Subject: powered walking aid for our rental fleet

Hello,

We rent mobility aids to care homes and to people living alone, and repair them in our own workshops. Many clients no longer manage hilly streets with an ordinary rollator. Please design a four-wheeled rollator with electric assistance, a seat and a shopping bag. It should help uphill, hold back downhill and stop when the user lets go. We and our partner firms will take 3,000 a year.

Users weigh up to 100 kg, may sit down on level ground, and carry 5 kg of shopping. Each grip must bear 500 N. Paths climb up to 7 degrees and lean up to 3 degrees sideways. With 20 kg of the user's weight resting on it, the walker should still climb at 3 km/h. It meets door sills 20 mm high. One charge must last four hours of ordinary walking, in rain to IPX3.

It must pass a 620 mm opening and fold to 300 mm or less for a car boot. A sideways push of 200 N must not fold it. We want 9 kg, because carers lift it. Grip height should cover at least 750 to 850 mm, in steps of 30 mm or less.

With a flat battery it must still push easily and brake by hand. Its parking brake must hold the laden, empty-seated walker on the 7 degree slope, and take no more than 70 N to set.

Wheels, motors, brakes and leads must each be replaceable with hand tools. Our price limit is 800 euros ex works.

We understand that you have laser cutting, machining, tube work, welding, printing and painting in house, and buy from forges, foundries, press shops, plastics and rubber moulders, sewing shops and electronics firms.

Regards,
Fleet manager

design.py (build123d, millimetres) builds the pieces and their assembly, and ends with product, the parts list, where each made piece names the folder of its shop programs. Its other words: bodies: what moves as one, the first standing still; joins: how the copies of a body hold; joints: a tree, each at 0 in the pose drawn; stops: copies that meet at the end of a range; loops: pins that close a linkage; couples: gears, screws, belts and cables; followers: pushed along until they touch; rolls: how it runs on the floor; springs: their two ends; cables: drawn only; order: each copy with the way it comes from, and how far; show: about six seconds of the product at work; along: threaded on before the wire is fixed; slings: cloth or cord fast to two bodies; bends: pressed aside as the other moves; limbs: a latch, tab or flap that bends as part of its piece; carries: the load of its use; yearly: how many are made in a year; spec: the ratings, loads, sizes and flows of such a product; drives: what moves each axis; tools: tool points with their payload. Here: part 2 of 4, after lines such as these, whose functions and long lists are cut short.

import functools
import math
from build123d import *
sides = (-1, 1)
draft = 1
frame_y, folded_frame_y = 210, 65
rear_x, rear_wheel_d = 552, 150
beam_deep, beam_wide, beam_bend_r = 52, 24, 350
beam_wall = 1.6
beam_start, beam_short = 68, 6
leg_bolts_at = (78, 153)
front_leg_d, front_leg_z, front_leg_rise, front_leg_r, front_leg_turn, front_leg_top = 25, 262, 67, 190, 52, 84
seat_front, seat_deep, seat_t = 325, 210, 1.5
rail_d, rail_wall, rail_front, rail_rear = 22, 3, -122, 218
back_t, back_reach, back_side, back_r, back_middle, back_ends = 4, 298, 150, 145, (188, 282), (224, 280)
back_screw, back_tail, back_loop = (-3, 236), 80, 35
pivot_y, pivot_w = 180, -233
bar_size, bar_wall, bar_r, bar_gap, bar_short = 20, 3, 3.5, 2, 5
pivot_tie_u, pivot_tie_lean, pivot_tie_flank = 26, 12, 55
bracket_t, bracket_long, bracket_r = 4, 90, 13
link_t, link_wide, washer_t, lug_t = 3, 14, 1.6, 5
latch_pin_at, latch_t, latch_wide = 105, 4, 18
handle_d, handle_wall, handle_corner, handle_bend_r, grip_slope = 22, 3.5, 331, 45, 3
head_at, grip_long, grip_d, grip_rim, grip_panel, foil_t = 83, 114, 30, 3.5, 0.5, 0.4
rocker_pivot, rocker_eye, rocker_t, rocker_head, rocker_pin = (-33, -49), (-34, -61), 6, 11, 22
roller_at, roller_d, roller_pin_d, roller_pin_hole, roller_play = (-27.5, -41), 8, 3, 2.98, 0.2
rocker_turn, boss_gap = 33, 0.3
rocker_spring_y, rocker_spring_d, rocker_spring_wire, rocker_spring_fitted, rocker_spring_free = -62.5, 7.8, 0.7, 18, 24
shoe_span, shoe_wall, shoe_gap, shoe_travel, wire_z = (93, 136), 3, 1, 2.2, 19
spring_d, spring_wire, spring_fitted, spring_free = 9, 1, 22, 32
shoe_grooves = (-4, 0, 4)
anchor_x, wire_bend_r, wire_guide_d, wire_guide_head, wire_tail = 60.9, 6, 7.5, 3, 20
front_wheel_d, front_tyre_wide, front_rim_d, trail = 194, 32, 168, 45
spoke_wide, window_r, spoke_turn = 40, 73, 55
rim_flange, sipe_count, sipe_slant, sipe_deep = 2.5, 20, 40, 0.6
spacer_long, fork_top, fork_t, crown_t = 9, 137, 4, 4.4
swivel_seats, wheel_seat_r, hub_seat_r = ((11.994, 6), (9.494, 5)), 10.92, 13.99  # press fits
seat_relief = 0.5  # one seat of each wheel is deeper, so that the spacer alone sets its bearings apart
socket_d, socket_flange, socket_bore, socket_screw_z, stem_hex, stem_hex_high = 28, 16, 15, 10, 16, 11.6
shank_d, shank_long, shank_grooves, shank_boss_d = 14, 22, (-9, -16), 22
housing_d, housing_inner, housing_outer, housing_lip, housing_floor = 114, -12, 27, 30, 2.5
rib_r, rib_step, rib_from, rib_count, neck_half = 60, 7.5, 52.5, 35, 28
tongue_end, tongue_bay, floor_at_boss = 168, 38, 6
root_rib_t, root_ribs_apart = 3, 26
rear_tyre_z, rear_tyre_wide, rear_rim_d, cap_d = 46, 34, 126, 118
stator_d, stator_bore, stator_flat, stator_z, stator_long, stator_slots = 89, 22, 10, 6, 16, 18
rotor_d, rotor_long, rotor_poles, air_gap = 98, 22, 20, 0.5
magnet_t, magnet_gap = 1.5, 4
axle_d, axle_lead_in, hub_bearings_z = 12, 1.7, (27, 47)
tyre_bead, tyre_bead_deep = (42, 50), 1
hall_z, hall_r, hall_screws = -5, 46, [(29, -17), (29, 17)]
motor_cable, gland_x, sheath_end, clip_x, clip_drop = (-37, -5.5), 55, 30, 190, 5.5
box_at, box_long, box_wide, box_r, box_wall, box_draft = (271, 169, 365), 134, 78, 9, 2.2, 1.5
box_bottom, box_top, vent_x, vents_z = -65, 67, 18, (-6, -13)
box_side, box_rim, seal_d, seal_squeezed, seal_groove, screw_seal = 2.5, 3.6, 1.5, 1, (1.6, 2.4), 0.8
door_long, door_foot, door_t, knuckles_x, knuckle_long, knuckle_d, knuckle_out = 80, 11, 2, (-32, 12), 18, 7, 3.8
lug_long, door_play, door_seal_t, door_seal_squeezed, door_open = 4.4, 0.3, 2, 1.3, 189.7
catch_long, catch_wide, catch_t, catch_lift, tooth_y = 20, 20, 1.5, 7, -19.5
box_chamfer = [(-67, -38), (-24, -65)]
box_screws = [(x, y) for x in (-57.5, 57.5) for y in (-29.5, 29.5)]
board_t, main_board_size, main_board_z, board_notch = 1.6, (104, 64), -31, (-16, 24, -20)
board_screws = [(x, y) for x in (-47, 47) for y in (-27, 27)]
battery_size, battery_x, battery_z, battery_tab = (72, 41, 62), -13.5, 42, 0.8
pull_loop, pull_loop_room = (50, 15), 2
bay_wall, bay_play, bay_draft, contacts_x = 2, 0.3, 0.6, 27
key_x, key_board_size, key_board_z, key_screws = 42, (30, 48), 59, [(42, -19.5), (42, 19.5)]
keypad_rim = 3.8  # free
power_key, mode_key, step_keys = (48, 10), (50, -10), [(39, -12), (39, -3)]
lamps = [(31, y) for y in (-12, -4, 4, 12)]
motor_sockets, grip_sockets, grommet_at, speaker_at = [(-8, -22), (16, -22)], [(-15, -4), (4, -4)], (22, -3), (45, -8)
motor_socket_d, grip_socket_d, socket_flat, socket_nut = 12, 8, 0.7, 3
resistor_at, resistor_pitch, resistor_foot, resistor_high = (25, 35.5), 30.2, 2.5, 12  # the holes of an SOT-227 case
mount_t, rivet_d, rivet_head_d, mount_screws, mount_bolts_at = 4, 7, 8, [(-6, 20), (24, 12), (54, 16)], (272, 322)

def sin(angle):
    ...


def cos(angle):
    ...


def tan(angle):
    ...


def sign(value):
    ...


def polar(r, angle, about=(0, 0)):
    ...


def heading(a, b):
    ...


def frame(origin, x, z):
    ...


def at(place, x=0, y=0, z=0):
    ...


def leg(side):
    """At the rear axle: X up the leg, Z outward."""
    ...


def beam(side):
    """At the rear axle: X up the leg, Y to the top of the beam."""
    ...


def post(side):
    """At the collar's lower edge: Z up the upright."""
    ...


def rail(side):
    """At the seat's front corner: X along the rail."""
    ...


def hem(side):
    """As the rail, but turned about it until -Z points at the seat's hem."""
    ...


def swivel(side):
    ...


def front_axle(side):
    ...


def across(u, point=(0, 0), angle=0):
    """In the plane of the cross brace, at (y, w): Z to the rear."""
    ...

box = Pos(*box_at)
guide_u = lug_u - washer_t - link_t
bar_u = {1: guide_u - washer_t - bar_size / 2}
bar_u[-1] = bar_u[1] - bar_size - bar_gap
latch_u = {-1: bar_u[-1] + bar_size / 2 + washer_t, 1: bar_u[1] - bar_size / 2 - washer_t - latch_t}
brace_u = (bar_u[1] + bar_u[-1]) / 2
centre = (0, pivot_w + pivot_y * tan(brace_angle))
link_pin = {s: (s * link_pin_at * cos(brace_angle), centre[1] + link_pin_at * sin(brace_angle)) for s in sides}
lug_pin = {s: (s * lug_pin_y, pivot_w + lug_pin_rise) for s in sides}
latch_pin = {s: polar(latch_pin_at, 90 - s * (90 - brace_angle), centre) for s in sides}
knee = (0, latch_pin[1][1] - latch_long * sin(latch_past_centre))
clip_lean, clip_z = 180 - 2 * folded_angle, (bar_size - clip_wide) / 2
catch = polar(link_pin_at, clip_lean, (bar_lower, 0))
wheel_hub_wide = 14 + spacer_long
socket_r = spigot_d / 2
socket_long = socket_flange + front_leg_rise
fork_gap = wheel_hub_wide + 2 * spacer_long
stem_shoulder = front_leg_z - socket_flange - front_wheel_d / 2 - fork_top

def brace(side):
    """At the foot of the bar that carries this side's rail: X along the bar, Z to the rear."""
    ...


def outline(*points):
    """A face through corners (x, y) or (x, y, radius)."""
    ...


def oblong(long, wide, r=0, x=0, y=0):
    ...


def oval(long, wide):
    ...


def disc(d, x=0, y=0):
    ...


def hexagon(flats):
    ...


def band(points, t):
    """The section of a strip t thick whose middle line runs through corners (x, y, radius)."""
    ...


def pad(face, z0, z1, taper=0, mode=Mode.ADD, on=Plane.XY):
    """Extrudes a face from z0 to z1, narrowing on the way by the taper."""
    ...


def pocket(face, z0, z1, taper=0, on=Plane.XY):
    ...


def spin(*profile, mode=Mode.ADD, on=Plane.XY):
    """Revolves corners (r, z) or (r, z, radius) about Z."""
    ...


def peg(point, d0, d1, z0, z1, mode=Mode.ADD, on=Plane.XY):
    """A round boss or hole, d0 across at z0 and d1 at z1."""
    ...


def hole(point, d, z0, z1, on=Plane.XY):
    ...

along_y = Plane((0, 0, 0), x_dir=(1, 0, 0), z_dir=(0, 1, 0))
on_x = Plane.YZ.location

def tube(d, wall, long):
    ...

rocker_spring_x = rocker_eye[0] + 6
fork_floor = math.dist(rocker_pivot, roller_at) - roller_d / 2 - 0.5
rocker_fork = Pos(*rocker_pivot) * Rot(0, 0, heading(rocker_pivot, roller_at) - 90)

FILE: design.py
def rocker_pressing():
    """Thick round the pivot and the roller, thin at the eye."""
    x, y = rocker_spring_x, rocker_spring_y
    with BuildPart() as part:
        with BuildSketch():
            for a, b, wide in ((rocker_eye, rocker_pivot, 8.6), (rocker_pivot, roller_at, roller_d - 1.2)):
                with Locations(Pos((a[0] + b[0]) / 2, (a[1] + b[1]) / 2)):
                    SlotCenterToCenter(math.dist(a, b), wide, heading(a, b))
            add(disc(11.8, *rocker_eye))
            add(outline((x - 6, y - 4.2), (x, y - 4.2, 0.5), (x, y - 1), (x + 2.5, y - 0.9, 0.5), (x + 2.5, y + 0.9, 0.5), (x, y + 1), (x, y + 4.2, 0.5), (x - 6, y + 4.2)))
            # The nipple lies in the eye. The slot flares, so that the wire leaves it straight at every angle
            edges = [polar(reach, way_, polar(1, way_ + turn_, rocker_eye)) for way_, turn_ in ((180 - rocker_turn, -90), (185, 90)) for reach in (0, 8)]
            add([disc(4.1, *rocker_pivot), disc(5.2, *rocker_eye), outline(*edges[:2], *edges[:1:-1])], mode=Mode.SUBTRACT)
        extrude(amount=rocker_head / 2, both=True)
        for hand in sides:
            pocket(oblong(30, 20, x=rocker_pivot[0], y=rocker_pivot[1] - 14.3), hand * rocker_t / 2, hand * rocker_head / 2)
    return part.part


def make_rocker():
    """Its roller rides on the lever's cam, so that it draws the wire whether the lever goes up or down."""
    half = rocker_t / 2 + roller_play
    with BuildPart() as part:
        add(rocker_pressing())
        hole(roller_at, roller_pin_hole, -rocker_head, rocker_head)
        pocket(oblong(20, 12, y=fork_floor + 6), -half, half, on=Plane(rocker_fork))
    return part.part


def make_brake_roller():  # its pores hold oil
    return ring(roller_pin_d + 0.1, roller_d, rocker_t)


def make_rocker_spring():
    return tube(rocker_spring_d, rocker_spring_wire, rocker_spring_fitted)


# Brake shoes
shoe_face = rear_wheel_d / 2 + shoe_gap
shoe_tail = leg_bolts_at[1] - 4
spring_seat = beam_start + spring_fitted
shoe_drilled, shoe_tapped, shoe_wire_way = 18, 14, [(spring_seat, 4.9), (shoe_span[1], 4.7)]


def shoe_bore():
    with BuildPart() as part:
        pad(oval(beam_deep + 1.3, beam_wide + 1.3), shoe_span[1], shoe_span[0] - 6, 0.5, on=Plane.YZ)
    return part.part


def shoe_moulding(side):
    """Slides on the leg; the cable's sheath pushes its plate on to the tread."""
    x0, x1 = shoe_span
    outer, y, z = rear_tyre_z + rear_tyre_wide / 2 - 1, beam_deep / 2 + shoe_wall + 0.5, beam_wide / 2 + shoe_wall + 0.5
    rigger = [(x0, 14), (x1 - 10, 14), (shoe_face + 5, outer, 1.5), (shoe_face, outer, 1), (shoe_face, 29, 1), (x0, 22)]
    windows = ([(x0 + 3.4, 14), (x1 - 14.5, 14), (x0 + 8, 37, 0.6), (x0 + 3.4, 23)], [(shoe_face + 3.6, 31, 0.6), (x0 + 0.8, 25.4, 0.6), (x0 + 5.4, 39.9, 0.6), (shoe_face + 3.6, 58.7, 0.6)])
    with BuildPart() as part:
        for hand in sides:
            pad(outline(*rigger), 0, hand * 19, draft, on=Plane.XZ)
        for hand in sides:
            for window in windows:
                pocket(outline(*window), hand * 19, 0, draft, Plane.XZ)
        pad(outline((-18, 10), (18, 10), (10, 30), (8, outer + 1), (-8, outer + 1), (-10, 30)), 70, x1, mode=Mode.INTERSECT, on=Plane.YZ)
        pad(outline((0, z + 0.2), (-y, z - 0.2, 15), (-y, 0.2 - z, 15), (0, -z - 0.2), (y, 0.2 - z, 15), (y, z - 0.2, 15)), x0, x1, on=Plane.YZ)
        peg((0, wire_z), 11.6, 11.6, spring_seat - 2, x1, on=Plane.YZ)
        add(shoe_bore(), mode=Mode.SUBTRACT)
        for groove in shoe_grooves:  # drain the plate and bite the tread
            pocket(outline((shoe_face - 0.2, groove - 1.2), (shoe_face + 0.8, groove), (shoe_face - 0.2, groove + 1.2)), 28, outer + 1)
        pad(oblong(2.6, 6, x=-side * (beam_deep / 2 + 2)), x1, shoe_tail, on=Plane.YZ)  # stops against the upper nut
        hole((0, wire_z), spring_d + 0.4, spring_seat - 3, spring_seat, Plane.YZ)
        for x, d in shoe_wire_way:
            peg((0, wire_z), d, 4.3, x, x1 - shoe_drilled, Mode.SUBTRACT, Plane.YZ)
    return part.part


def brake_shoe(side):
    x1 = shoe_span[1]
    with BuildPart() as part:
        add(shoe_moulding(side))
        hole((0, wire_z), 6, x1 - shoe_tapped, x1, Plane.YZ)
        hole((0, wire_z), 5, x1 - shoe_drilled, x1, Plane.YZ)
    return part.part


def make_left_brake_shoe():
    return brake_shoe(-1)


def make_right_brake_shoe():
    return brake_shoe(1)


def make_brake_spring():
    return tube(spring_d, spring_wire, spring_fitted)


neck_seat = wire_z * tan(draft) - neck_half
anchor_y = neck_seat - wire_guide_head - 3


def wire_guide_body():
    """From the point where the wire would cross its axis; X up the leg, Y to the top of the beam. The head's nose lies on the gland, and so clocks it."""
    r, under, nose = wire_guide_d / 2 + 0.05, neck_seat - wire_guide_head, gland_x + 0.1 - anchor_x
    with BuildPart() as part:
        spin((0, neck_seat - 1), (r, neck_seat - 1), (r, 3), (r - 1, 4), (0, 4), on=along_y)
        for hand in sides:
            pad(outline((nose, under), (5, under, 0.5), (5, neck_seat, 0.5), (nose + 2, neck_seat), (nose, neck_seat - 2)), 0, hand * 5, draft)
    return part.part


def make_wire_guide():
    """Pressed into the drive housing's neck from below. Its groove turns the wire down, to an anchor that lies in the open."""
    with BuildPart() as part:
        add(wire_guide_body())
        pocket(band([(wire_bend_r + 1, 0), (0, 0, wire_bend_r), (0, anchor_y)], 2), 1, -6, -draft)
    return part.part


# Casters
fork_line = [(-65, fork_top + 7), (-28, fork_top + 7), (-9, 88, 300), (21, -13, 13), (-10, -13, 13), (-46, 88, 300)]
fork_windows = [[(-47, 113, 3), (-27, 113, 3), (-16.5, 82, 3), (-35, 82, 3)], [(-32, 73, 3), (-14, 73, 3), (-1, 18, 3), (-10, 18, 3)]]
fork_under, fork_arch, fork_cheek, fork_rib = front_wheel_d / 2 + 20, 16, 10, 4.4


def stem_boss():
    """Holds the stem's shank under the crown, with a web to each cheek and one to the arch."""
    top, bottom = fork_top - crown_t + 1, fork_top - shank_long - 2
    with BuildPart() as part:
        peg((-trail, 0), shank_boss_d, shank_boss_d - 0.8, top, bottom)
        pad(oblong(3.6, fork_gap + 4, x=-trail), top, bottom + 2, draft)
        pad(oblong(24, 3.6, x=12 - trail), top, fork_under, draft)
    return part.part


def fork_room():
    """Between the fork's cheeks: up to the crown, but for the stem's boss and the arched web that ties the cheeks behind it."""
    y, top = fork_gap / 2, fork_top - crown_t
    with BuildPart() as part:
        pad(outline((-y, -60), (y, -60), (y, 12), (y - 1.2, top, 9), (1.2 - y, top, 9), (-y, 12)), -80, 40, on=Plane.YZ)
        pocket(outline((-17, fork_under - fork_arch), (0, fork_under - fork_arch), (0, fork_top), (-30, fork_top), (-23.2, fork_under)), -30, 30, on=Plane.XZ)
        pad(outline((0.9 - y, 90), (y - 0.9, 90), (y - 1.2, fork_under, fork_arch), (1.2 - y, fork_under, fork_arch)), -30, 5, on=Plane.YZ)
        add(stem_boss(), mode=Mode.SUBTRACT)
    return part.part


def fork_section(cheek, r):
    y = fork_gap / 2 + cheek
    shoulder = fork_top - (y - 1.2) * tan(draft / 2)
    return outline((-y, -20), (y, -20), (y, 12), (y - 1.2, shoulder, r), (0, fork_top), (1.2 - y, shoulder, r), (-y, 12))


def make_fork():
    """From the wheel's axle: X to the rear, Z up. Each cheek is a web with a rib round its edge."""
    y = fork_gap / 2 + fork_cheek
    inside_ribs = offset(outline(*fork_line), -fork_rib).face()
    with BuildPart() as part:
        for hand in sides:
            pad(outline(*fork_line), 0, hand * (y + 1), draft, on=Plane.XZ)
        pad(fork_section(fork_cheek, 17), -80, 40, mode=Mode.INTERSECT, on=Plane.YZ)
        with BuildPart(mode=Mode.PRIVATE) as hollow:
            for hand in sides:
                pad(inside_ribs, hand * (y + 1), hand * 6, draft / 2, on=Plane.XZ)
            pocket(fork_section(fork_t, 13), -80, 40, on=Plane.YZ)
        add(hollow.part, mode=Mode.SUBTRACT)
        add(stem_boss())
        add(fork_room(), mode=Mode.SUBTRACT)
        for hand in sides:
            for window in fork_windows:
                pocket(outline(*window), hand * (y + 1), hand * 18, draft, Plane.XZ)
            peg((0, 0), 20.8, 20.6, hand * (y + 1), hand * (fork_gap / 2 + fork_t), Mode.SUBTRACT, Plane.XZ)  # room for a socket
        hole((0, 0), 10, -y, y, Plane.XZ)
        add(Pos(-trail, 0, fork_top) * make_caster_stem(), mode=Mode.SUBTRACT)
    return part.part


def wheel_window(grown):
    half = spoke_wide / 2 - grown
    apex = half / sin(60)
    return outline((apex, 0, 14 + grown), polar(110, 60, (apex, 0)), (130, 0), polar(110, -60, (apex, 0)))


def wheel_hollow():
    """The inside of the spokes and the rim, with a rib along each spoke."""
    r, z = front_rim_d / 2, wheel_hub_wide / 2
    with BuildPart() as part:
        spin((14, -z), (r - 2.6, -z), (r - 3.1, z - 2.6), (r - 6.2, z - 2.6), (r - 6.6, z - 5.6), (14.4, z - 2.8))
        for k in range(3):
            with BuildPart(mode=Mode.PRIVATE) as wall:
                pad(wheel_window(2.4), z, -z, draft, on=Plane(Rot(0, 0, 120 * k + 60)))
                peg((0, 0), 2 * window_r + 4, 2 * window_r + 4.8, -z, z, Mode.INTERSECT)
            add(wall.part, mode=Mode.SUBTRACT)
            pocket(oblong(90, 2.2, x=50), z, -z, draft, Plane(Rot(0, 0, 120 * k)))
    return part.part


def make_front_wheel():
    """Three hollow spokes, open toward -Z. The tyre is stretched over one flange, and lies between the two."""
    r, z = front_rim_d / 2, wheel_hub_wide / 2
    with BuildPart() as part:
        spin((0, -z), (r + rim_flange, -z), (r + rim_flange, 2 - z), (r, 2.1 - z), (r, z - 2.1), (r + rim_flange, z - 2), (r + rim_flange, z), (r - 7.4, z),
             (r - 8, z - 0.6), (r - 8.5, z - 3), (40, z - 1.5, 200), (15, z), (0, z))
        for k in range(3):
            spoke = Plane(Rot(0, 0, 120 * k))
            pad(outline((-3, 8), (3, 8), (0, z + 0.4)), 16, window_r, on=Plane(spoke.location * Plane.YZ.location))
        add(wheel_hollow(), mode=Mode.SUBTRACT)
        for k in range(3):
            with BuildPart(mode=Mode.PRIVATE) as window:
                pad(wheel_window(0), z + 1, -z, draft, on=Plane(Rot(0, 0, 120 * k + 60)))
                peg((0, 0), 2 * window_r - 0.8, 2 * window_r, -z, z + 1, Mode.INTERSECT)
            add(window.part, mode=Mode.SUBTRACT)
        peg((0, 0), 19, 18.6, -z, z, Mode.SUBTRACT)
        for hand, floor in zip(sides, (z - 7, z - 7 - seat_relief)):
            spin((0, hand * z), (11.4, hand * z), (wheel_seat_r, hand * (z - 0.4)), (wheel_seat_r, hand * floor), (0, hand * floor), mode=Mode.SUBTRACT)
    return part.part


def make_front_tyre():
    r, z, half, tread = front_rim_d / 2, wheel_hub_wide / 2, front_tyre_wide / 2, front_wheel_d / 2
    side = [(r, z - 2.1), (r + rim_flange, z - 2), (r + rim_flange + 0.1, z), (r + 3.5, half, 2), (tread, half - 2, 7)]
    with BuildPart() as part:
        spin(*side, *[(p[0], -p[1], *p[2:]) for p in side[::-1]])
        with BuildPart(mode=Mode.PRIVATE) as sipes:
            for hand in sides:
                pad(Pos(0, hand * half / 2) * Rot(0, 0, hand * sipe_slant) * oblong(1.5, 15), tread - sipe_deep, tread + 1, on=Plane.YZ)
        with PolarLocations(0, sipe_count):
            add(sipes.part, mode=Mode.SUBTRACT)
    return part.part


def make_wheel_spacer():
    return tube(12, 1.9, spacer_long)


def socket_seats():
    """The lower and the upper bearing's seat, each from its mouth inward."""
    (low_r, low_long), (high_r, high_long), bottom, top = *swivel_seats, -socket_flange, front_leg_rise
    return ([(low_r + 0.3, bottom), (low_r, bottom + 0.3), (low_r, bottom + low_long), (10, bottom + low_long), (10, bottom + low_long + 1), (socket_bore / 2, bottom + low_long + 1)],
            [(high_r + 0.3, top), (high_r, top - 0.3), (high_r, top - high_long), (socket_bore / 2, top - high_long)])


def make_caster_socket():
    """Z = 0 is the front leg's lower end."""
    r, cup, top, (lower, upper) = socket_r, socket_d / 2, front_leg_rise, socket_seats()
    with BuildPart() as part:
        spin((cup - 0.5, -socket_flange), (cup, 0.5 - socket_flange), (cup, -1), (cup - 1, 0), (r, 0), (r, top - 0.5), (r - 0.5, top), *upper, *lower[::-1])
        hole((0, -socket_screw_z), 4, -15, 15, along_y)
    return part.part


def stem_profile():
    """Shank, hexagon and journals; Z = 0 lies on the fork's crown."""
    r, top, lower, upper = shank_d / 2, stem_shoulder + socket_long, stem_shoulder + 8, stem_shoulder + socket_long - 5.5
    return ([(r - 0.8, -shank_long), (r, 0.8 - shank_long), (r, -1), (8, 0), (9.4, 1)],
            [(9.4, stem_hex_high - 1), (7.7, stem_hex_high), (7.7, stem_shoulder), (5.995, stem_shoulder), (5.995, lower), (5.75, lower + 1), (5.75, upper - 0.7), (4.995, upper),
             (4.995, top + 3), (4.5, top + 3.5)])


stem_clip_z = stem_shoulder + socket_long + 0.05


def make_caster_stem():
    """The fork is moulded over its grooved shank."""
    shank, journals = stem_profile()
    with BuildPart() as part:
        spin((0, shank[0][1]), *shank, *journals, (0, journals[-1][1]))
        pad(hexagon(stem_hex), -30, 110, mode=Mode.INTERSECT)
        for r, z, wide in ((4, stem_clip_z, 1.1), *[(shank_d / 2 - 1, z, 3) for z in shank_grooves]):
            spin((r, z), (8, z), (8, z + wide), (r, z + wide), mode=Mode.SUBTRACT)
    return part.part


# Rear drives
@functools.cache
def housing_casting():
    r, floor = housing_d / 2, housing_inner + housing_floor
    neck = [(30, -44), (gland_x, -44, 2), (gland_x, -neck_half, 2), (beam_start, -neck_half, 2), (beam_start, neck_half, 2), (gland_x, neck_half, 2), (gland_x, 44, 2), (30, 44)]
    tongue = oval(beam_deep - 2 * beam_wall - 0.4, beam_wide - 2 * beam_wall - 0.4)
    with BuildPart() as part:
        spin((0, housing_inner), (r - 0.3, housing_inner, 2), (r, 0), (r - 0.6, housing_lip), (0, housing_lip))
        for end in (housing_inner, housing_outer):
            pad(outline(*neck), 0, end, draft)
        with BuildPart(mode=Mode.PRIVATE) as rib:
            for end in (housing_inner + 2, housing_outer):
                pad(oblong(6, 3.4, 1, x=rib_r - 3), 0, end, draft)
        with PolarLocations(0, rib_count, rib_from, rib_count * rib_step):
            add(rib.part)
        # Tongue in the leg
        pad(tongue, beam_start - 2, tongue_end - 4, on=Plane.YZ)
        pad(tongue, tongue_end - 4, tongue_end, 15, on=Plane.YZ)
        bays = [(leg_bolts_at[0] + 3.9, 114), (117, leg_bolts_at[1] - 3.9), (leg_bolts_at[1] + 3.9, tongue_end - 4)]
        # Two ribs tie the neck to the first bolt's boss
        root, boss = beam_start + 0.5, leg_bolts_at[0] - 3.9
        rib_in, rib_out = ((root_ribs_apart + hand * root_rib_t) / 2 for hand in sides)
        root_bays = [(-tongue_bay / 2, -rib_out), (-rib_in, rib_in), (rib_out, tongue_bay / 2)]
        for hand in sides:
            for x0, x1 in bays:
                pocket(oblong(x1 - x0, tongue_bay, 2, x=(x0 + x1) / 2), hand * 11, hand * 1.3, 2)
            for y0, y1 in root_bays:
                pocket(oblong(boss - root, y1 - y0, 1.5, (root + boss) / 2, (y0 + y1) / 2), hand * 11, hand * 1.3, 2)
        with BuildPart(mode=Mode.PRIVATE) as bay:
            pad(oblong(20, 50, 2.5, x=beam_start - 13), housing_outer, floor, 1.5)
            peg((0, 0), housing_d + 1.2, housing_d - 0.4, floor, housing_outer + 1, Mode.SUBTRACT)
        add(bay.part, mode=Mode.SUBTRACT)
        for hand in sides:
            pocket(outline((gland_x - 2.5, hand * 26.5, 2), (gland_x - 2.5, hand * 41.5, 2), (40, hand * 41.5, 2)), housing_outer, floor, 1.2)
        spin((13, housing_inner + floor_at_boss, 2), (r - 9, floor), (r - 3.5, floor, 2), (r - 2.6, housing_lip), (9.5, housing_lip),
             (9.5, housing_outer + 0.6), (11.4, housing_outer + 0.6), (11.7, stator_z + 0.6), (12.5, stator_z + 0.6), mode=Mode.SUBTRACT)
        pocket(disc(20), housing_outer + 0.6, housing_lip)
        for angle in range(90, 271, 45):
            pad(oblong(44, 2.6, x=32), floor, floor + 5, 3, on=Plane(Rot(0, 0, angle)))
        for point in hall_screws:
            peg(point, 7, 6.5, floor, hall_z)
        spin((0, housing_inner), (6.5, housing_inner), (4.8, housing_inner + axle_lead_in), (5.6, housing_outer + 0.6), (0, housing_outer + 0.6), mode=Mode.SUBTRACT)
    return part.part


def make_drive_housing(side):
    with BuildPart() as part:
        add(housing_casting())
        spin((stator_bore / 2, stator_z), (14, stator_z), (14, housing_lip), (0, housing_lip), (0, housing_outer), (8.4, housing_outer), (8.4, housing_outer - 1.5),
             (stator_bore / 2 - 0.5, housing_outer - 1.5), (stator_bore / 2, housing_outer - 2), mode=Mode.SUBTRACT)
        pocket(oblong(4, 16, x=stator_flat + 2), stator_z, housing_outer)  # clocks the stator to the Hall board
        hole((0, 0), axle_d, housing_inner, housing_lip)
        for point in hall_screws:
            hole(point, 2.4, hall_z - 5.5, hall_z)
        for x in leg_bolts_at:
            hole((x, 0), 5.3, -30, 30, along_y)
        hole((0, wire_z), 2.5, beam_start - 5, beam_start + 1, Plane.YZ)
        hole((anchor_x, -wire_z), wire_guide_d, -side * (neck_half + 1), -side * (neck_half - 6), along_y)
        hole((side * motor_cable[0], motor_cable[1]), 7, 32, 60, Plane.YZ)
    return part.part


def make_left_drive_housing():
    return make_drive_housing(-1)


def make_right_drive_housing():
    return make_drive_housing(1)


axle_end, axle_shoulder, axle_thread_end = (hub_bearings_z[1] + z for z in (16, 6, 8.6))
axle_profile = [(8.5, housing_inner - 2.5), (9, housing_inner - 2), (9, housing_inner), (axle_d / 2 + 0.015, housing_inner), (axle_d / 2 + 0.015, housing_outer - 2), (axle_d / 2, housing_outer - 1),
                (axle_d / 2, axle_shoulder), (4.5, axle_shoulder + 1), (4.5, axle_thread_end), (5, axle_thread_end), (5, axle_end - 0.8), (4.2, axle_end)]


def make_drive_axle():
    with BuildPart() as part:
        spin((0, axle_profile[0][1]), *axle_profile, (0, axle_end))
    return part.part


hub_web, hub_rim = (33, 35.5), (rear_tyre_z - rear_tyre_wide / 2 + 0.5, rear_tyre_z + rear_tyre_wide / 2 - 1)
cap_skirt_r, cap_bead_z, tyre_seat_r = 58.5, hub_rim[1] - 10, rear_rim_d / 2 - 0.7


def hub_casting():
    r, skirt, top = rear_rim_d / 2, rotor_d / 2, hub_bearings_z[1] + 8
    with BuildPart() as part:
        spin((11.2, 26.4), (17, 26.4), (17.4, hub_web[0], 1.5), (skirt - 2.2, hub_web[0], 1.5), (skirt - 0.4, -0.5), (skirt + 2.2, -0.5), (skirt + 2.8, hub_web[0], 1.5),
             (r - 4, hub_web[0], 1), (r - 3.7, hub_rim[0]), (r + 2, hub_rim[0]), (r + 2.1, hub_rim[0] + 2), (r, hub_rim[0] + 2), (r - 0.6, hub_rim[1]),
             (cap_skirt_r - 0.2, hub_rim[1]), (cap_skirt_r - 0.6, cap_bead_z - 3), (cap_skirt_r - 0.9, hub_web[1], 1.5),
             (17.6, hub_web[1], 1.5), (17, top + 0.6), (13.4, top + 0.6), (13, top - 7.4), (11.6, top - 7.4))
        for k in range(6):
            pad(oblong(43, 2.6, x=37.5), hub_web[1], hub_web[1] + 10, 2, on=Plane(Rot(0, 0, 60 * k)))
        pocket(oblong(12, 8, x=r - 2), hub_rim[1], hub_rim[1] - 2, 3)  # for a screwdriver under the cap
    return part.part


def hub_inner_cuts():
    z = hub_bearings_z[0]
    return ([(rotor_d / 2 + 0.52, 0), (rotor_d / 2 + 0.02, 0.5), (rotor_d / 2 + 0.02, rotor_long), (46, rotor_long)],
            [(14.4, z), (hub_seat_r, z + 0.4), (hub_seat_r, z + 8 + seat_relief), (12.5, z + 8 + seat_relief), (12.5, hub_bearings_z[1] + 1)])


def hub_outer_cuts():
    z = hub_bearings_z[1]
    return ([(cap_skirt_r + 0.6, hub_rim[1]), (cap_skirt_r, hub_rim[1] - 0.6), (cap_skirt_r, cap_bead_z - 3), (56, cap_bead_z - 3)], [(14.4, z + 8), (hub_seat_r, z + 7.6), (hub_seat_r, z), (11, z)])


def tyre_seat():
    """From the flange outward, with a groove for the tyre's bead."""
    r, (z0, z1) = tyre_seat_r, tyre_bead
    return [(r, hub_rim[0] + 2), (r, z0), (r - tyre_bead_deep, z0), (r - tyre_bead_deep, z1), (r, z1), (r, hub_rim[1])]


def make_wheel_hub():
    """Carries the magnet ring in its skirt; its rim laps the seal on the housing's lip."""
    (skirt, inner), (rim, outer) = hub_inner_cuts(), hub_outer_cuts()
    with BuildPart() as part:
        add(hub_casting())
        spin((46, -1), (54, -1), (54, 0), *skirt, mode=Mode.SUBTRACT)
        spin((0, 26), (19, 26), (19, inner[0][1]), *inner, (0, inner[-1][1]), mode=Mode.SUBTRACT)
        spin((0, 57), (19, 57), (19, outer[0][1]), *outer, (0, outer[-1][1]), mode=Mode.SUBTRACT)
        spin((56, hub_rim[1]), *rim, mode=Mode.SUBTRACT)
        spin(*tyre_seat(), (70, hub_rim[1]), (70, hub_rim[0] + 2), mode=Mode.SUBTRACT)
        spin((57, cap_bead_z - 1.5), (cap_skirt_r + 0.8, cap_bead_z - 1.5), (cap_skirt_r + 0.8, cap_bead_z + 1.5), (57, cap_bead_z + 1.5), mode=Mode.SUBTRACT)
    return part.part


def make_rear_tyre():
    r, z0, z1 = rear_rim_d / 2, rear_tyre_z - rear_tyre_wide / 2, rear_tyre_z + rear_tyre_wide / 2
    with BuildPart() as part:
        spin((r + 2.1, hub_rim[0] + 2), (r + 2.2, z0), (rear_wheel_d / 2, z0 + 1, 6), (rear_wheel_d / 2, z1 - 1, 6), (tyre_seat_r, z1), *tyre_seat()[::-1])
    return part.part


def make_hub_seal():
    """Bonded to the housing's lip. Its greased V-lip, drawn free, bears on the hub's web and drags 0.1 N m."""
    r, z, tip = housing_d / 2 - 0.7, housing_lip, hub_web[0] + 0.6
    with BuildPart() as part:
        spin((r, housing_outer + 0.3), (r + 1.6, housing_outer + 0.3), (r + 1.5, z + 1), (r - 0.4, z + 1), (r + 1.6, tip - 0.7), (r + 0.9, tip), (r - 1.8, z + 1), (r - 1.8, z), (r, z))
    return part.part


def make_hub_cap():
    z, r = hub_rim[1], cap_skirt_r - 0.04
    with BuildPart() as part:
        spin((0, z + 3.6), (25, z + 3.6, 600), (cap_d / 2 + 0.68, z + 1.2), (cap_d / 2 + 0.7, z), (r, z), (r, cap_bead_z + 1.5), (r + 0.6, cap_bead_z + 0.9),
             (r + 0.6, cap_bead_z + 0.3), (r - 0.4, cap_bead_z - 2), (r - 1.4, cap_bead_z - 2), (r - 1.6, z - 0.4, 0.8), (25, z + 1.8, 600), (0, z + 1.8))
        for k in range(8):
            pocket(oblong(6, 3, x=r), cap_bead_z - 2, z - 1, 2, Plane(Rot(0, 0, 45 * k)))
    return part.part


def make_axle_spacer():
    return tube(16, 1.9, hub_bearings_z[1] - hub_bearings_z[0] - 8)


hall_outline = [(21, -22, 2), (42, -22, 2), (49, -9, 20), (49, 9, 20), (42, 22, 2), (21, 22, 2)]


def board(face, holes):
    with BuildPart() as part:
        pad(face, 0, board_t)
        for point in holes:
            hole(point, 3.2, 0, board_t)
    return part.part


def make_hall_board():
    return board(outline(*hall_outline), hall_screws)


# Control box
def box_outline(inset=0):
    return oblong(box_long - 2 * inset, box_wide - 2 * inset, box_r - inset)


def box_floor(x, inset=0):
    (x0, z0), (x1, z1) = box_chamfer
    slope = (z0 - z1) / (x1 - x0)
    return max(z1 + inset, z1 + (x1 - x) * slope + inset * math.hypot(1, slope))


def under_chamfer(inset):
    return outline((-80, box_floor(-80, inset)), (-10, box_floor(-80, inset) - 70 * (box_chamfer[0][1] - box_chamfer[1][1]) / (box_chamfer[1][0] - box_chamfer[0][0])), (-80, -90))


def d_shape(d, x=0, y=0):
    """A panel socket's barrel or its hole, with a flat that keeps it from turning."""
    return (disc(d, x, y) - oblong(d, d, x=x, y=y + d - socket_flat)).face()


floor_holes = [*[d_shape(d + 0.2, *point) for points, d in ((motor_sockets, motor_socket_d), (grip_sockets, grip_socket_d)) for point in points], disc(9, *grommet_at),
               *[disc(2, *point) for point in (speaker_at, *[polar(6, 60 * k, speaker_at) for k in range(6)])]]


def vents():
    """Two slots in the inner side, closed against spray, as (face, from, to, draft, plane)."""
    return [(oblong(22, 3.6, 1.2, vent_x, z), box_wide / 2 + 1, box_wide / 2 - 1.2, 2, Plane.XZ) for z in vents_z]


def seam_strip(wide, z):
    """Along the middle of the seam: the seal's groove, or the tongue that presses the seal into it."""
    with BuildPart() as part:
        pad(box_outline((box_rim - wide) / 2), 0, z, draft)
        pocket(box_outline((box_rim + wide) / 2), 0, z, -draft)
    return part.part

def make_box_base():
    floor = box_bottom + box_wall
    with BuildPart() as part:
        pad(box_outline(), 0, box_bottom, box_draft)
        pocket(under_chamfer(0), -50, 50, on=Plane.XZ)
        for vent in vents():
            pocket(*vent)
        with BuildPart(mode=Mode.PRIVATE) as room:
            pad(box_outline(box_rim), 0, floor, draft / 2)
            pocket(under_chamfer(box_wall), -50, 50, on=Plane.XZ)
            for x, y in box_screws:
                pocket(oblong(18, 18, 5.6, x + 3.4 * sign(x), y + 3.4 * sign(y)), box_bottom, 0, 0.7)
            for point in board_screws:
                peg(point, 5.2, 6, main_board_z, box_bottom, Mode.SUBTRACT)
            for point in mount_screws:
                peg(point, 7.4, 7.8, floor + 11, floor, Mode.SUBTRACT)
        add(room.part, mode=Mode.SUBTRACT)
        add(seam_strip(seal_groove[0], -seal_groove[1]), mode=Mode.SUBTRACT)
        for x, y in box_screws:
            pocket(oblong(9.4, 9.4, 3.4, x + sign(x), y + sign(y)), box_bottom, -3, 0.55)
            hole((x, y), 3.2, -3, 0)
        for point in board_screws:
            peg(point, 2.3, 2.2, main_board_z, main_board_z - 9, Mode.SUBTRACT)
        for point in mount_screws:
            peg(point, 2.9, 2.7, box_bottom, floor + 9, Mode.SUBTRACT)
        for face in floor_holes:
            pocket(face, box_bottom, floor)
    return part.part


def key_faces(gap=0):
    return [disc(15 + gap, *power_key), oblong(7 + gap, 13 + gap, 3, *mode_key), *[disc(5.5 + gap, *p) for p in step_keys], *[disc(3 + gap, *p) for p in lamps]]


# The door lies flush in the box's inner side: Y up that side, Z outward
door_side = Plane((battery_x, -box_wide / 2, 0), x_dir=(1, 0, 0), z_dir=(0, -cos(box_draft), sin(box_draft)))
door_sunk, door_hinge = door_t + door_seal_squeezed, (knuckle_d / 2 + 0.1, knuckle_out)
bay_back = at(door_side.location, 0, battery_z, -door_sunk)[1] + battery_tab + battery_size[2]
catch_floor, catch_root = box_top - catch_t - 0.2, at(door_side.location, 0, box_top, -door_t)[1]


def battery_bay():
    with BuildPart() as part:
        pad(oblong(battery_size[0] + 2 * bay_play, battery_size[1] + 2 * bay_play, 3, battery_x, battery_z), -bay_back, box_wide / 2, -bay_draft, on=Plane.XZ)
    return part.part


def contacts_window():
    return oblong(8, 20, 1, battery_x + contacts_x, battery_z), -bay_back, -bay_back - bay_wall - 0.4


def door_recess():
    with BuildPart() as part:
        pad(oblong(door_long + 2 * door_play, 70, 2, y=door_foot - door_play + 35), -door_sunk, 0, -3, on=door_side)
    return part.part


def box_top_moulding():
    roof = box_top - box_wall
    with BuildPart() as part:
        pad(box_outline(), 0, box_top, box_draft)
        fillet(part.edges().group_by(Axis.Z)[-1], 2)
        with BuildPart(mode=Mode.PRIVATE) as room:
            pad(box_outline(box_side), 0, roof, box_draft)
            for x, y in box_screws:
                peg((x, y), 5.4, 6.6, 0, box_top, Mode.SUBTRACT)
                pocket(oblong(10, 2.6, x=5), box_top, 0, 0.6, Plane(Pos(x, y) * Rot(0, 0, heading((0, 0), (sign(x), sign(y))))))
            for point in key_screws:
                peg(point, 6, 5.7, roof, key_board_z + board_t, Mode.SUBTRACT)
            # The bay's walls, their ribs to the front posts, and the wall behind the door
            half, back, under = battery_size[0] / 2 + bay_play + bay_wall + 0.3, bay_back + bay_wall + 0.4, battery_z - battery_size[1] / 2 - bay_wall - 0.7
            pocket(outline((battery_x - half, back, 1), (battery_x + half, back, 1), (battery_x + half + 0.6, -40), (battery_x - half - 0.6, -40)), roof, under, draft / 2)
            for x, y in box_screws[:2]:
                pocket(oblong(7, 3, x=x + 3.5, y=y - 1), roof, under, draft / 2)
            pocket(oblong(door_long + 6.2, 12, 2, battery_x, 0.4 - box_wide / 2), roof, door_foot - 2.5, box_draft)
        add(room.part, mode=Mode.SUBTRACT)
        add(seam_strip(1.1, seal_squeezed - seal_groove[1]))
        add([battery_bay(), door_recess()], mode=Mode.SUBTRACT)
        pocket(*contacts_window(), on=Plane.XZ)
        for x in knuckles_x:
            y, z = at(door_side.location, 0, *door_hinge)[1:]
            pad(outline((y - knuckle_d / 2, 0), (-box_wide / 2 + 0.5, 0), (-box_wide / 2 + 0.5, knuckle_d + 0.6), (y - knuckle_d / 2 + 0.2, knuckle_d + 0.2, 3)), x - lug_long / 2, x + lug_long / 2, on=Plane.YZ)
        # The door's catch lies in a recess of the roof, over a tooth; a fingertip lifts it at its end
        pocket(oblong(catch_wide + 1, 2 * catch_long + 24, 4, battery_x, catch_root), box_top, catch_floor, 3)
        pad(outline((tooth_y - 4.5, catch_floor), (tooth_y, catch_floor), (tooth_y - 0.03, box_top - 0.2), (tooth_y - 1, box_top - 0.2)), battery_x - 5, battery_x + 5, on=Plane.YZ)
        for face in key_faces(0.4):
            pocket(face, box_top - box_wall, box_top)
        for point in box_screws:
            peg(point, 2.3, 2.1, 0, 12, Mode.SUBTRACT)
        for point in key_screws:
            hole(point, 1.8, key_board_z + board_t, box_top - 0.9)
    return part.part


def make_box_top():
    with BuildPart() as part:
        add(box_top_moulding())
        hole(at(door_side.location, 0, *door_hinge)[1:], 3, -box_long / 2, box_long / 2, Plane.YZ)
    return part.part


roof_from_door = Plane(door_side.location.inverse())


def ear_blocks():
    """The door has an ear on each side of each lug."""
    wide = (knuckle_long - lug_long) / 2 - door_play
    with BuildPart() as part:
        for x in knuckles_x:
            for end in sides:
                pad(oblong(wide, 2 * door_foot + 22, x=x - battery_x + end * (knuckle_long - wide) / 2), 0, knuckle_d + 1, 3)
    return part.part


def catch_window():
    return oblong(11, tooth_y - catch_root - 2.9, 0.5, battery_x, (tooth_y + catch_root + 3.1) / 2), box_top - catch_t, box_top


def door_moulding():
    (y, z), r, high = door_hinge, knuckle_d / 2, box_top / cos(box_draft)
    with BuildPart() as part:
        pad(oblong(door_long, high - door_foot, 1.7, y=(high + door_foot) / 2), 0, -door_t, box_draft)
        with BuildPart(mode=Mode.PRIVATE) as ears:
            peg((y, z), knuckle_d, knuckle_d, -door_long, door_long, on=Plane.YZ)
            pad(outline((y, z - r), (door_foot, z - r), (door_foot, 0), (door_foot + 9, 0), (y + 1, z + r - 0.15)), -door_long, door_long, on=Plane.YZ)
            add(ear_blocks(), mode=Mode.INTERSECT)
        add(ears.part)
        pad(oblong(catch_wide, catch_long + 1, 1, battery_x, catch_root + (catch_long - 1) / 2), box_top - catch_t, box_top, on=roof_from_door)
        pocket(*catch_window(), on=roof_from_door)
        lip = catch_root + catch_long
        pocket(outline((lip - 2.5, box_top - catch_t), (lip, box_top - catch_t), (lip, box_top - 0.7)), battery_x - catch_wide, battery_x + catch_wide, on=Plane(roof_from_door.location * on_x))
    return part.part


def make_battery_door():
    with BuildPart() as part:
        add(door_moulding())
        hole(door_hinge, 3.2, -door_long, door_long, Plane.YZ)
    return part.part


def make_door_seal():
    """Soft closed-cell EPDM on the door: it closes the bay's mouth and holds the pack by its upper edge. Its window clears the pull loop."""
    with BuildPart() as part:
        pad(oblong(door_long - 2, battery_size[1] + 6, 2, y=battery_z - 0.2), 0, door_seal_t)
        pocket(oblong(*[size + 2 * pull_loop_room for size in pull_loop], 2, y=battery_z), 0, door_seal_t)
    return part.part


def make_keypad():
    """Silicone keys and lamp windows on one web; the key board squeezes its rim, and so seals the roof."""
    with BuildPart() as part:
        pad(oblong(*key_board_size, 2, x=key_x), 1, -keypad_rim, draft)
        pocket(oblong(key_board_size[0] - 2.6, key_board_size[1] - 2.6, 1, x=key_x), -keypad_rim, 0, draft)
        for point in key_screws:
            hole(point, 5.6, -keypad_rim, 1)
        for face in key_faces():
            pad(face, 1, 1 + box_wall + 1.2, 2)
        for point in (power_key, mode_key, *step_keys):
            peg(point, 3, 2.6, 0, -0.95)  # bears on the switch
    return part.part


def make_key_film():
    with BuildPart() as part:
        pad(oblong(37, 62, 5, x=key_x + 1), 0, 0.3)
        for face in key_faces(0.6):
            pocket(face, 0, 0.3)
    return part.part


def make_main_board():
    (x, y), (x0, x1, notch_y) = (size / 2 for size in main_board_size), board_notch
    return board(outline((-x, -y, 3), (x0, -y, 1), (x0, notch_y, 2), (x1, notch_y, 2), (x1, -y, 1), (x, -y, 3), (x, y, 3), (-x, y, 3)), board_screws)


def make_key_board():
    return board(oblong(*key_board_size, 2, x=key_x), key_screws)


def mount_bolts():
    """The bolts through the right beam, as (X, Z) of the box."""
    return [tuple(at(box.inverse() * leg(1), x)[::2]) for x in mount_bolts_at]


mount_y = frame_y + beam_wide / 2 - box_at[1] + mount_t / 2
mount_line = [(4, box_bottom - mount_t / 2), (mount_y, box_bottom - mount_t / 2, 1.5 * mount_t), (mount_y, -170)]


def mount_cheek():
    low, high = mount_bolts()
    return [(-14, box_bottom), (-14, high[1] - 4, 10), (low[0] + 4, low[1] - 20, 12), (66, low[1] + 6, 10), (66, box_bottom)]


def resistor_screws():
    return [(resistor_at[0] + end * resistor_pitch / 2, resistor_at[1]) for end in sides]


def make_box_bracket():
    """Its shelf carries the brake resistor, and its cheek passes the heat on to the beam; both faces are bare, with thermal paste."""
    with BuildPart() as part:
        pad(band(mount_line, mount_t), -14, 66, on=Plane.YZ)
        pad(outline(*mount_cheek()), -70, 0, mode=Mode.INTERSECT, on=Plane.XZ)
        for point in mount_screws:
            hole(point, 4, box_bottom - mount_t, box_bottom)
        for point in resistor_screws():
            hole(point, 4, box_bottom - mount_t, box_bottom)
        hole(box_screws[3], 8, box_bottom - mount_t, box_bottom)  # lets a driver reach the box's screw
        for point in mount_bolts():
            hole(point, 5.8, -70, -40, Plane.XZ)
    return part.part


# Bought parts, each along Z
def cap_screw(d, long, head_d, head_high, key):
    with BuildPart() as part:
        spin((0, -long), (0.4 * d, -long), (d / 2, 0.1 * d - long), (d / 2, 0), (head_d / 2, 0), (head_d / 2, 0.9 * head_high), (0.45 * head_d, head_high), (0, head_high))
        pocket(hexagon(key), head_high / 2, head_high)
    return part.part


def button_screw(d, long, head_d, head_high, key):
    with BuildPart() as part:
        spin((0, -long), (0.4 * d, -long), (d / 2, 0.1 * d - long), (d / 2, 0), (head_d / 2, 0), (head_d / 2, 0.15 * head_high),
             (0.36 * head_d, 0.8 * head_high, head_d / 3), (0.2 * head_d, head_high), (0, head_high))
        pocket(hexagon(key), 0.4 * head_high, head_high)
    return part.part


def pan_screw(d, long, head_d, head_high, point=0):
    with BuildPart() as part:
        spin((0, -long), (0.1 * d if point else 0.4 * d, -long), (d / 2, (point or 0.1 * d) - long), (d / 2, 0), (head_d / 2, 0), (head_d / 2, head_high, 0.55 * head_high), (0, head_high))
        for long_, wide in ((0.55 * head_d, 0.7), (0.7, 0.55 * head_d)):
            pocket(oblong(long_, wide), 0.45 * head_high, head_high)
    return part.part


def tapping_screw(d, long):
    return pan_screw(d, long, 1.9 * d, 0.83 * d, 0.8 * d)


shoulder_threads = {6: (5, 0.8, 9.5), 8: (6, 1, 11)}


def shoulder_screw(d, long):
    thread, _, tip = shoulder_threads[d]
    with BuildPart() as part:
        add(cap_screw(d - 0.04, long, 1.625 * d, 0.72 * d, d / 2))
        peg((0, 0), d - 0.04, d - 0.04, -long, 1 - long)
        spin((0, -long), (thread / 2, -long), (thread / 2, 0.5 - long - tip), (thread / 2 - 0.5, -long - tip), (0, -long - tip))
    return part.part


def nut(d, flats, high, insert=0):
    with BuildPart() as part:
        spin((d / 2, 0), (flats / 2, 0), (0.58 * flats, 0.06 * flats), (0.58 * flats, high - 0.06 * flats), (flats / 2, high), (d / 2, high))
        pad(hexagon(flats), 0, high, mode=Mode.INTERSECT)
        if insert:
            spin((d / 2, high), (0.47 * flats, high), (0.4 * flats, high + insert), (d / 2, high + insert))
    return part.part


def ring(bore, outside, high):
    return tube(outside, (outside - bore) / 2, high)


def lathed(*profile):
    with BuildPart() as part:
        spin(*profile)
    return part.part


def grommet(bore, seat_d, grip):
    """Z = 0 to grip lies in the wall."""
    return lathed((bore / 2, -2), (seat_d / 2 + 1.5, -2, 1), (seat_d / 2 + 1.5, 0), (seat_d / 2, 0), (seat_d / 2, grip), (seat_d / 2 + 1, grip), (seat_d / 2, grip + 1.5), (bore / 2, grip + 1.5))


def rail_plug():
    """Its ribs are 17 across when free, and are drawn bent back in the tube."""
    r = rail_d / 2 - rail_wall + 0.05
    ribs = [point for z in (2, 5, 8) for point in ((6.5, z), (r, z - 0.5), (r, z), (6.5, z + 1.2))]
    return lathed((0, -9), (12.2, -9, 5), (12.5, 0), (6.5, 0), *ribs, (6.2, 11), (5, 11), (5, -6.6, 1.5), (0, -6.6))


def e_clip():
    with BuildPart() as part:
        add(ring(8, 16, 1))
        pocket(outline((0, -3.3), (9, -4.5), (9, 4.5), (0, 3.3)), 0, 1)
    return part.part


def cable_clip():
    """Z = 0 lies on the tube; the cable snaps into the open eye, along X."""
    with BuildPart() as part:
        spin((0, 2), (4, 2), (4, 0), (2.4, 0), (2.4, -beam_wall - 0.3), (2.9, -beam_wall - 0.3), (1.6, -6), (0, -6))
        peg((0, clip_drop), 7.6, 7.6, -3, 3, on=Plane.YZ)
        hole((0, clip_drop), 5, -3, 3, Plane.YZ)
        pocket(oblong(10, 3.8), clip_drop, clip_drop + 5)
    return part.part


def cable_tie(*corners):
    """Drawn tight round corners (x, y, radius), with its head on the first."""
    with BuildPart() as part:
        pad(offset(outline(*corners), 0.8).face(), -1.25, 1.25)
        pad(oblong(4, 4, 0.8, *corners[0][:2]), -2, 2)
        pocket(outline(*corners), -2, 2)
    return part.part


def round_tie(long, wide):
    return cable_tie(*[(i * long / 2, j * wide / 2, wide / 2 - 0.1) for i, j in ((-1, -1), (1, -1), (1, 1), (-1, 1))])


def pivot_tie():
    """Round a pivot tube, and the brake cable and grip lead that lie on it toward Y."""
    r, top, half = rail_d / 2, rail_d / 2 + 5, 90 - pivot_tie_flank / 2
    x = (r - top * cos(pivot_tie_flank)) / sin(pivot_tie_flank)
    return cable_tie((x, top, 2.5), (-x, top, 2.5), *[(*polar(r / cos(half), 270 + hand * half), r) for hand in sides])


def star_knob():
    """DIN 6336 knob with an M8 stud and a dog point; Z = 0 is the stud's shoulder."""
    with BuildPart() as part:
        spin((0, -4), (2, -4), (2.5, -3.5), (2.5, 0), (4, 0), (4, 31), (7, 31), (7.5, 37), (14, 39, 2), (14, 48, 3), (0, 48.5))
        for k in range(7):
            hole(polar(16.6, k * 360 / 7), 9, 36, 50)
    return part.part


def adjuster():
    """Hollow M6 screw with a cup for the sheath; Z = 0 is the shoe's face."""
    return lathed((1.2, -11), (2.5, -11), (3, -10.5), (3, 19), (4.2, 19), (4.2, 29), (2.6, 29), (2.6, 21), (1.2, 21))


def stator():
    """Stack, coils and carrier, with a flat in its bore under the first tooth."""
    r = stator_d / 2
    with BuildPart() as part:
        spin((stator_bore / 2, 0), (15, 0), (15, 4), (24, 4), (24, 0), (28, 0), (28, stator_long), (24, stator_long), (24, 7), (15, 7), (15, stator_long), (stator_bore / 2, stator_long))
        pad(oblong(2, 10, x=stator_flat + 1), 0, stator_long)
        with BuildPart(mode=Mode.PRIVATE) as tooth:
            pad(outline((27, -2.4), (r - 2.5, -2.4), (r - 2, -6), (r - 0.45, -6.2), (r, 0, r), (r - 0.45, 6.2), (r - 2, 6), (r - 2.5, 2.4), (27, 2.4)), 0, stator_long)
            pad(oblong(9.6, stator_long + 8, 4, y=stator_long / 2), 29, r - 3, on=Plane.YZ)
        with PolarLocations(0, stator_slots):
            add(tooth.part)
    return part.part


def magnet_ring():
    """Steel ring with its N35SH magnets."""
    inner = stator_d / 2 + air_gap
    with BuildPart() as part:
        add(ring(2 * inner, rotor_d, rotor_long))
        for k in range(rotor_poles):
            pocket(oblong(2 * magnet_t, magnet_gap, x=inner), 0, rotor_long, on=Plane(Rot(0, 0, k * 360 / rotor_poles)))
    return part.part


def grip_sensor():
    """A foil round the tube, under the grip. Its flat tail is drawn as the start of the round lead."""
    return ring(handle_d, handle_d + 2 * foil_t, grip_long - 6)


def o_ring(face):
    """Along its groove, but drawn round, as before it is squeezed."""
    path = face.outer_wire()
    with BuildPart() as part:
        with BuildSketch(Plane(path @ 0, z_dir=path % 0)):
            Circle(seal_d / 2)
        sweep(path=path)
    return part.part


def battery():
    with BuildPart() as part:
        pad(oblong(*battery_size[:2], 5), 0, battery_size[2])
        pad(oblong(*pull_loop), battery_size[2], battery_size[2] + battery_tab)  # folding pull loop
        pocket(oblong(11, 23, 1, x=contacts_x), 0, 4.5)
    return part.part


def battery_contacts():
    with BuildPart() as part:
        pad(oblong(10.6, 22.6, 1), 0, 4.5)
        pad(oblong(7.8, 19.8, 1), 0, -4)
        pad(oblong(9, 10), -bay_wall - 0.35, -4, 18)
    return part.part


def spring_post(groove):
    """M4, with a neck and a head for the hook; Z = 0 is its shoulder."""
    return lathed((0, -4), (2, -4), (2, 0), (3, 0), (3, groove - 7), (2, groove - 6.5), (2, groove + 1), (3, groove + 1), (3, groove + 2), (0, groove + 2))


def spring_pin(d, long):
    r, z = d / 2 + 0.04, long / 2
    return lathed((0.3 * d, -z), (r - 0.25, -z), (r, 0.5 - z), (r, z - 0.5), (r - 0.25, z), (0.3 * d, z))


def dowel(d, long):
    return lathed((0, 0), (0.4 * d, 0), (d / 2, 0.1 * d), (d / 2, long - 0.1 * d), (0.4 * d, long), (0, long))


def grooved_pin(d, long):
    """Solid and plain at both ends. The three ridges of its middle, 0.15 over size, are drawn as a swelling."""
    r, z = d / 2, long / 2
    return lathed((0, -z), (r - 0.3, -z), (r, 0.3 - z), (r, -z / 3), (r + 0.04, -z / 4), (r + 0.04, z / 4), (r, z / 3), (r, z - 0.3), (r - 0.3, z), (0, z))


def wire_anchor():
    """A barrel with a cross hole for the wire, tapped from one end for the grub screw."""
    with BuildPart() as part:
        spin((0, -4), (3, -4), (3, 7), (2, 7), (2, 0.2), (0, 0.2))
        hole((0, 0), 1.8, -4, 4, Plane.YZ)
    return part.part


def grub_screw(d, long, key):
    with BuildPart() as part:
        spin((0, -long), (0.39 * d, -long), (d / 2, 0.12 * d - long), (d / 2, 0), (0, 0))
        pocket(hexagon(key), -0.39 * long, 0)
    return part.part


def panel_socket(d):
    """Keyed and sealed. It is put in from inside, so that its leads and their plug never pass the wall or the nut; Z = 0 lies on the outside of the wall."""
    r = d / 2
    with BuildPart() as part:
        spin((0, box_wall), (r + 2, box_wall), (r + 2, box_wall + 2), (r, box_wall + 2), (r, 8.5), (r - 0.5, 9), (0, 9))
        pad(d_shape(d), -7, box_wall)
        hole((0, 0), d - 3, -7, 0)
    return part.part


def cable_plug(d, long):
    """Moulded on its lead; it is pushed into the panel socket."""
    r = d / 2
    return lathed((0, 0), (r - 1.48, 0), (r - 1.48, -7), (r + 0.5, -7), (r + 0.5, 9 - long), (r - 2, -long), (0, -long))


def brake_resistor():
    """An SOT-227 case whose terminals are potted under a cap; Z = 0 lies on the heat sink."""
    with BuildPart() as part:
        pad(oblong(38, 25, 4), 0, resistor_foot)
        pad(oblong(21, 25, 2), resistor_foot, resistor_high)
        for end in sides:
            hole((end * resistor_pitch / 2, 0), 4.3, 0, resistor_foot)
    return part.part


# Where the copies lie
flip = Rot(180, 0, 0)
side_name = {-1: "left", 1: "right"}
frame_of = {-1: "left frame", 1: "right frame"}
brace_of = {-1: "front brace", 1: "rear brace"}
foot = {s: (s * pivot_y, pivot_w) for s in sides}
bar_front = {s: bar_u[s] - bar_size / 2 for s in sides}
centre_flange, centre_shim, head_spacer, latch_spacer, knee_washer, knee_sleeve, pin_play = 1, 0.8, 3, 4, 1, 60, 0.4
door = box * door_side.location
bay = box * frame((battery_x, bay_back, battery_z), (1, 0, 0), (0, -1, 0))
clip_place = brace(1) * Pos(catch[0], bar_size / 2, clip_z)
box_plugs = {"Motor": (motor_sockets, motor_socket_d, 32), "Grip": (grip_sockets, grip_socket_d, 26)}

# Shoulder screws: (place of the head, shoulder diameter, shoulder length)
foot_screws = [(across(brace_u - bracket_long / 2, foot[s]), 8, bracket_long) for s in sides]
centre_screw = (across(bar_front[-1] - centre_flange, centre), 8, 45)
link_screws = [(across(bar_front[-1] - head_spacer, link_pin[-1]), 8, 50), (across(bar_front[1], link_pin[1]), 8, 25)]
latch_screws = [(across(bar_front[-1] - latch_spacer, latch_pin[-1]), 6, 30), (across(latch_u[1] - pin_play, latch_pin[1]), 6, 30)]
lug_screws = [(across(guide_u - pin_play, lug_pin[s]), 6, 10) for s in sides]
knee_screw = (across(latch_u[1], knee), 6, 70)
large_pivots, small_pivots = [*foot_screws, centre_screw, *link_screws], [*latch_screws, *lug_screws]
knee_end = knee_screw[0] * Pos(0, 0, knee_screw[2])
pivot_washers = [across(latch_u[-1] - washer_t, latch_pin[-1]), across(latch_u[1] + latch_t, latch_pin[1]), *[across(guide_u + link_t, lug_pin[s]) for s in sides]]
post_feet = (latch_u[1], bar_front[1])


def stem(side):
    return Pos(0, side * frame_y, front_wheel_d / 2 + fork_top)


def swivel_bearings(side):
    return [swivel(side) * Pos(0, 0, z) for z in (-socket_flange, front_leg_rise - swivel_seats[1][1])]


def wheel_bearings(side):
    return [front_axle(side) * Pos(0, 0, z) for z in (-wheel_hub_wide / 2, spacer_long / 2)]


def bag_tab_place(side, x):
    return rail(side) * Pos(x, 0) * Rot(0, 0, 90 - 90 * side)


def under_rail(side, x):
    return hem(side) * Pos(x, 0, -rail_d / 2 - seat_t) * flip


def on_strap(side):
    return post(side) * Pos(back_screw[0], side * (handle_d / 2 + back_t), back_screw[1]) * Rot(-90 * side, 0, 0)


def pivot_tie_place(side):
    """On the pivot tube, behind its bar: Y points down and a little inward."""
    return across(brace_u + pivot_tie_u, foot[side], 180 - side * pivot_tie_lean)


def shoe_line(side, x):
    return leg(side) * Pos(x, 0, wire_z) * on_x


def wire_turn(side):
    return beam(side) * Pos(anchor_x, 0, side * wire_z)


def anchor(side):
    return wire_turn(side) * Pos(0, anchor_y) * on_x


def in_floor(points, z=0):
    return [box * Pos(*point, box_bottom + z) for point in points]


def each(piece, places):
    return [place * piece for place in places]


def named(piece, *numbers):
    return [f"{piece}-{n}" for n in numbers]


def of(side, *pieces, each=1):
    """This side's copies of pieces that each side has so many of."""
    return [f"{piece}-{each * (side > 0) + n + 1}" for piece in pieces for n in range(each)]


def one(side, piece):
    return of(side, piece)[0]


def handed(side, piece):
    return f"{side_name[side].capitalize()} {piece}-1"


def made(material, finish, *names):
    return {name: {"folder": name.lower().replace(" ", "_"), "material": material, "finish": finish} for name in names}


def bought(name, finish, material, grams, **more):
    return {"bought": name, "finish": finish, "material": material, "grams": grams, **more}


def thread(male, d, pitch, start, end):
    return {"male": male, "d": d, "pitch": pitch, "from": list(start), "to": list(end)}


def shoulder_piece(d, long):
    size, pitch, tip = shoulder_threads[d]
    return bought(f"shoulder screw {d} x {long}, M{size}, 12.9, zinc flake", "zinc steel", "alloy steel 42CrMo4", round(0.0062 * d * d * (long + 16)),
                  threads=[thread(True, size, pitch, (0, 0, -long), (0, 0, -long - tip))])


red, black, black_paint = "#c8202c paint", "#232325 plastic", "#1e1e20 paint"
# The motor gives 2 N m up to 3.7 km/h and 3.6 N m up to 1.8 km/h; a 7 degree ramp asks 1.9 N m of each
motor = "frameless BLDC outer-rotor motor 89 x 16, 21.6 V 28 W, 0.95 N m/A, 4 ohm"
pieces = {
    **made("aluminium 6061-T6", red, "Left beam", "Right beam", "Front leg", "Upright"),
    **made("aluminium 5052-H32", red, "Pivot bracket", "Link lug"),
    **made("aluminium 6061-T6", black_paint, "Front bar", "Rear bar", "Pivot tube", "Seat rail"),
    **made("aluminium 6061-T6", "#1e1e20 anodised aluminium", "Handle tube"),
    **made("aluminium 6061-T6", "#c8202c anodised aluminium", "Caster socket"),
    **made("aluminium 5052-H32", black_paint, "Box bracket"),
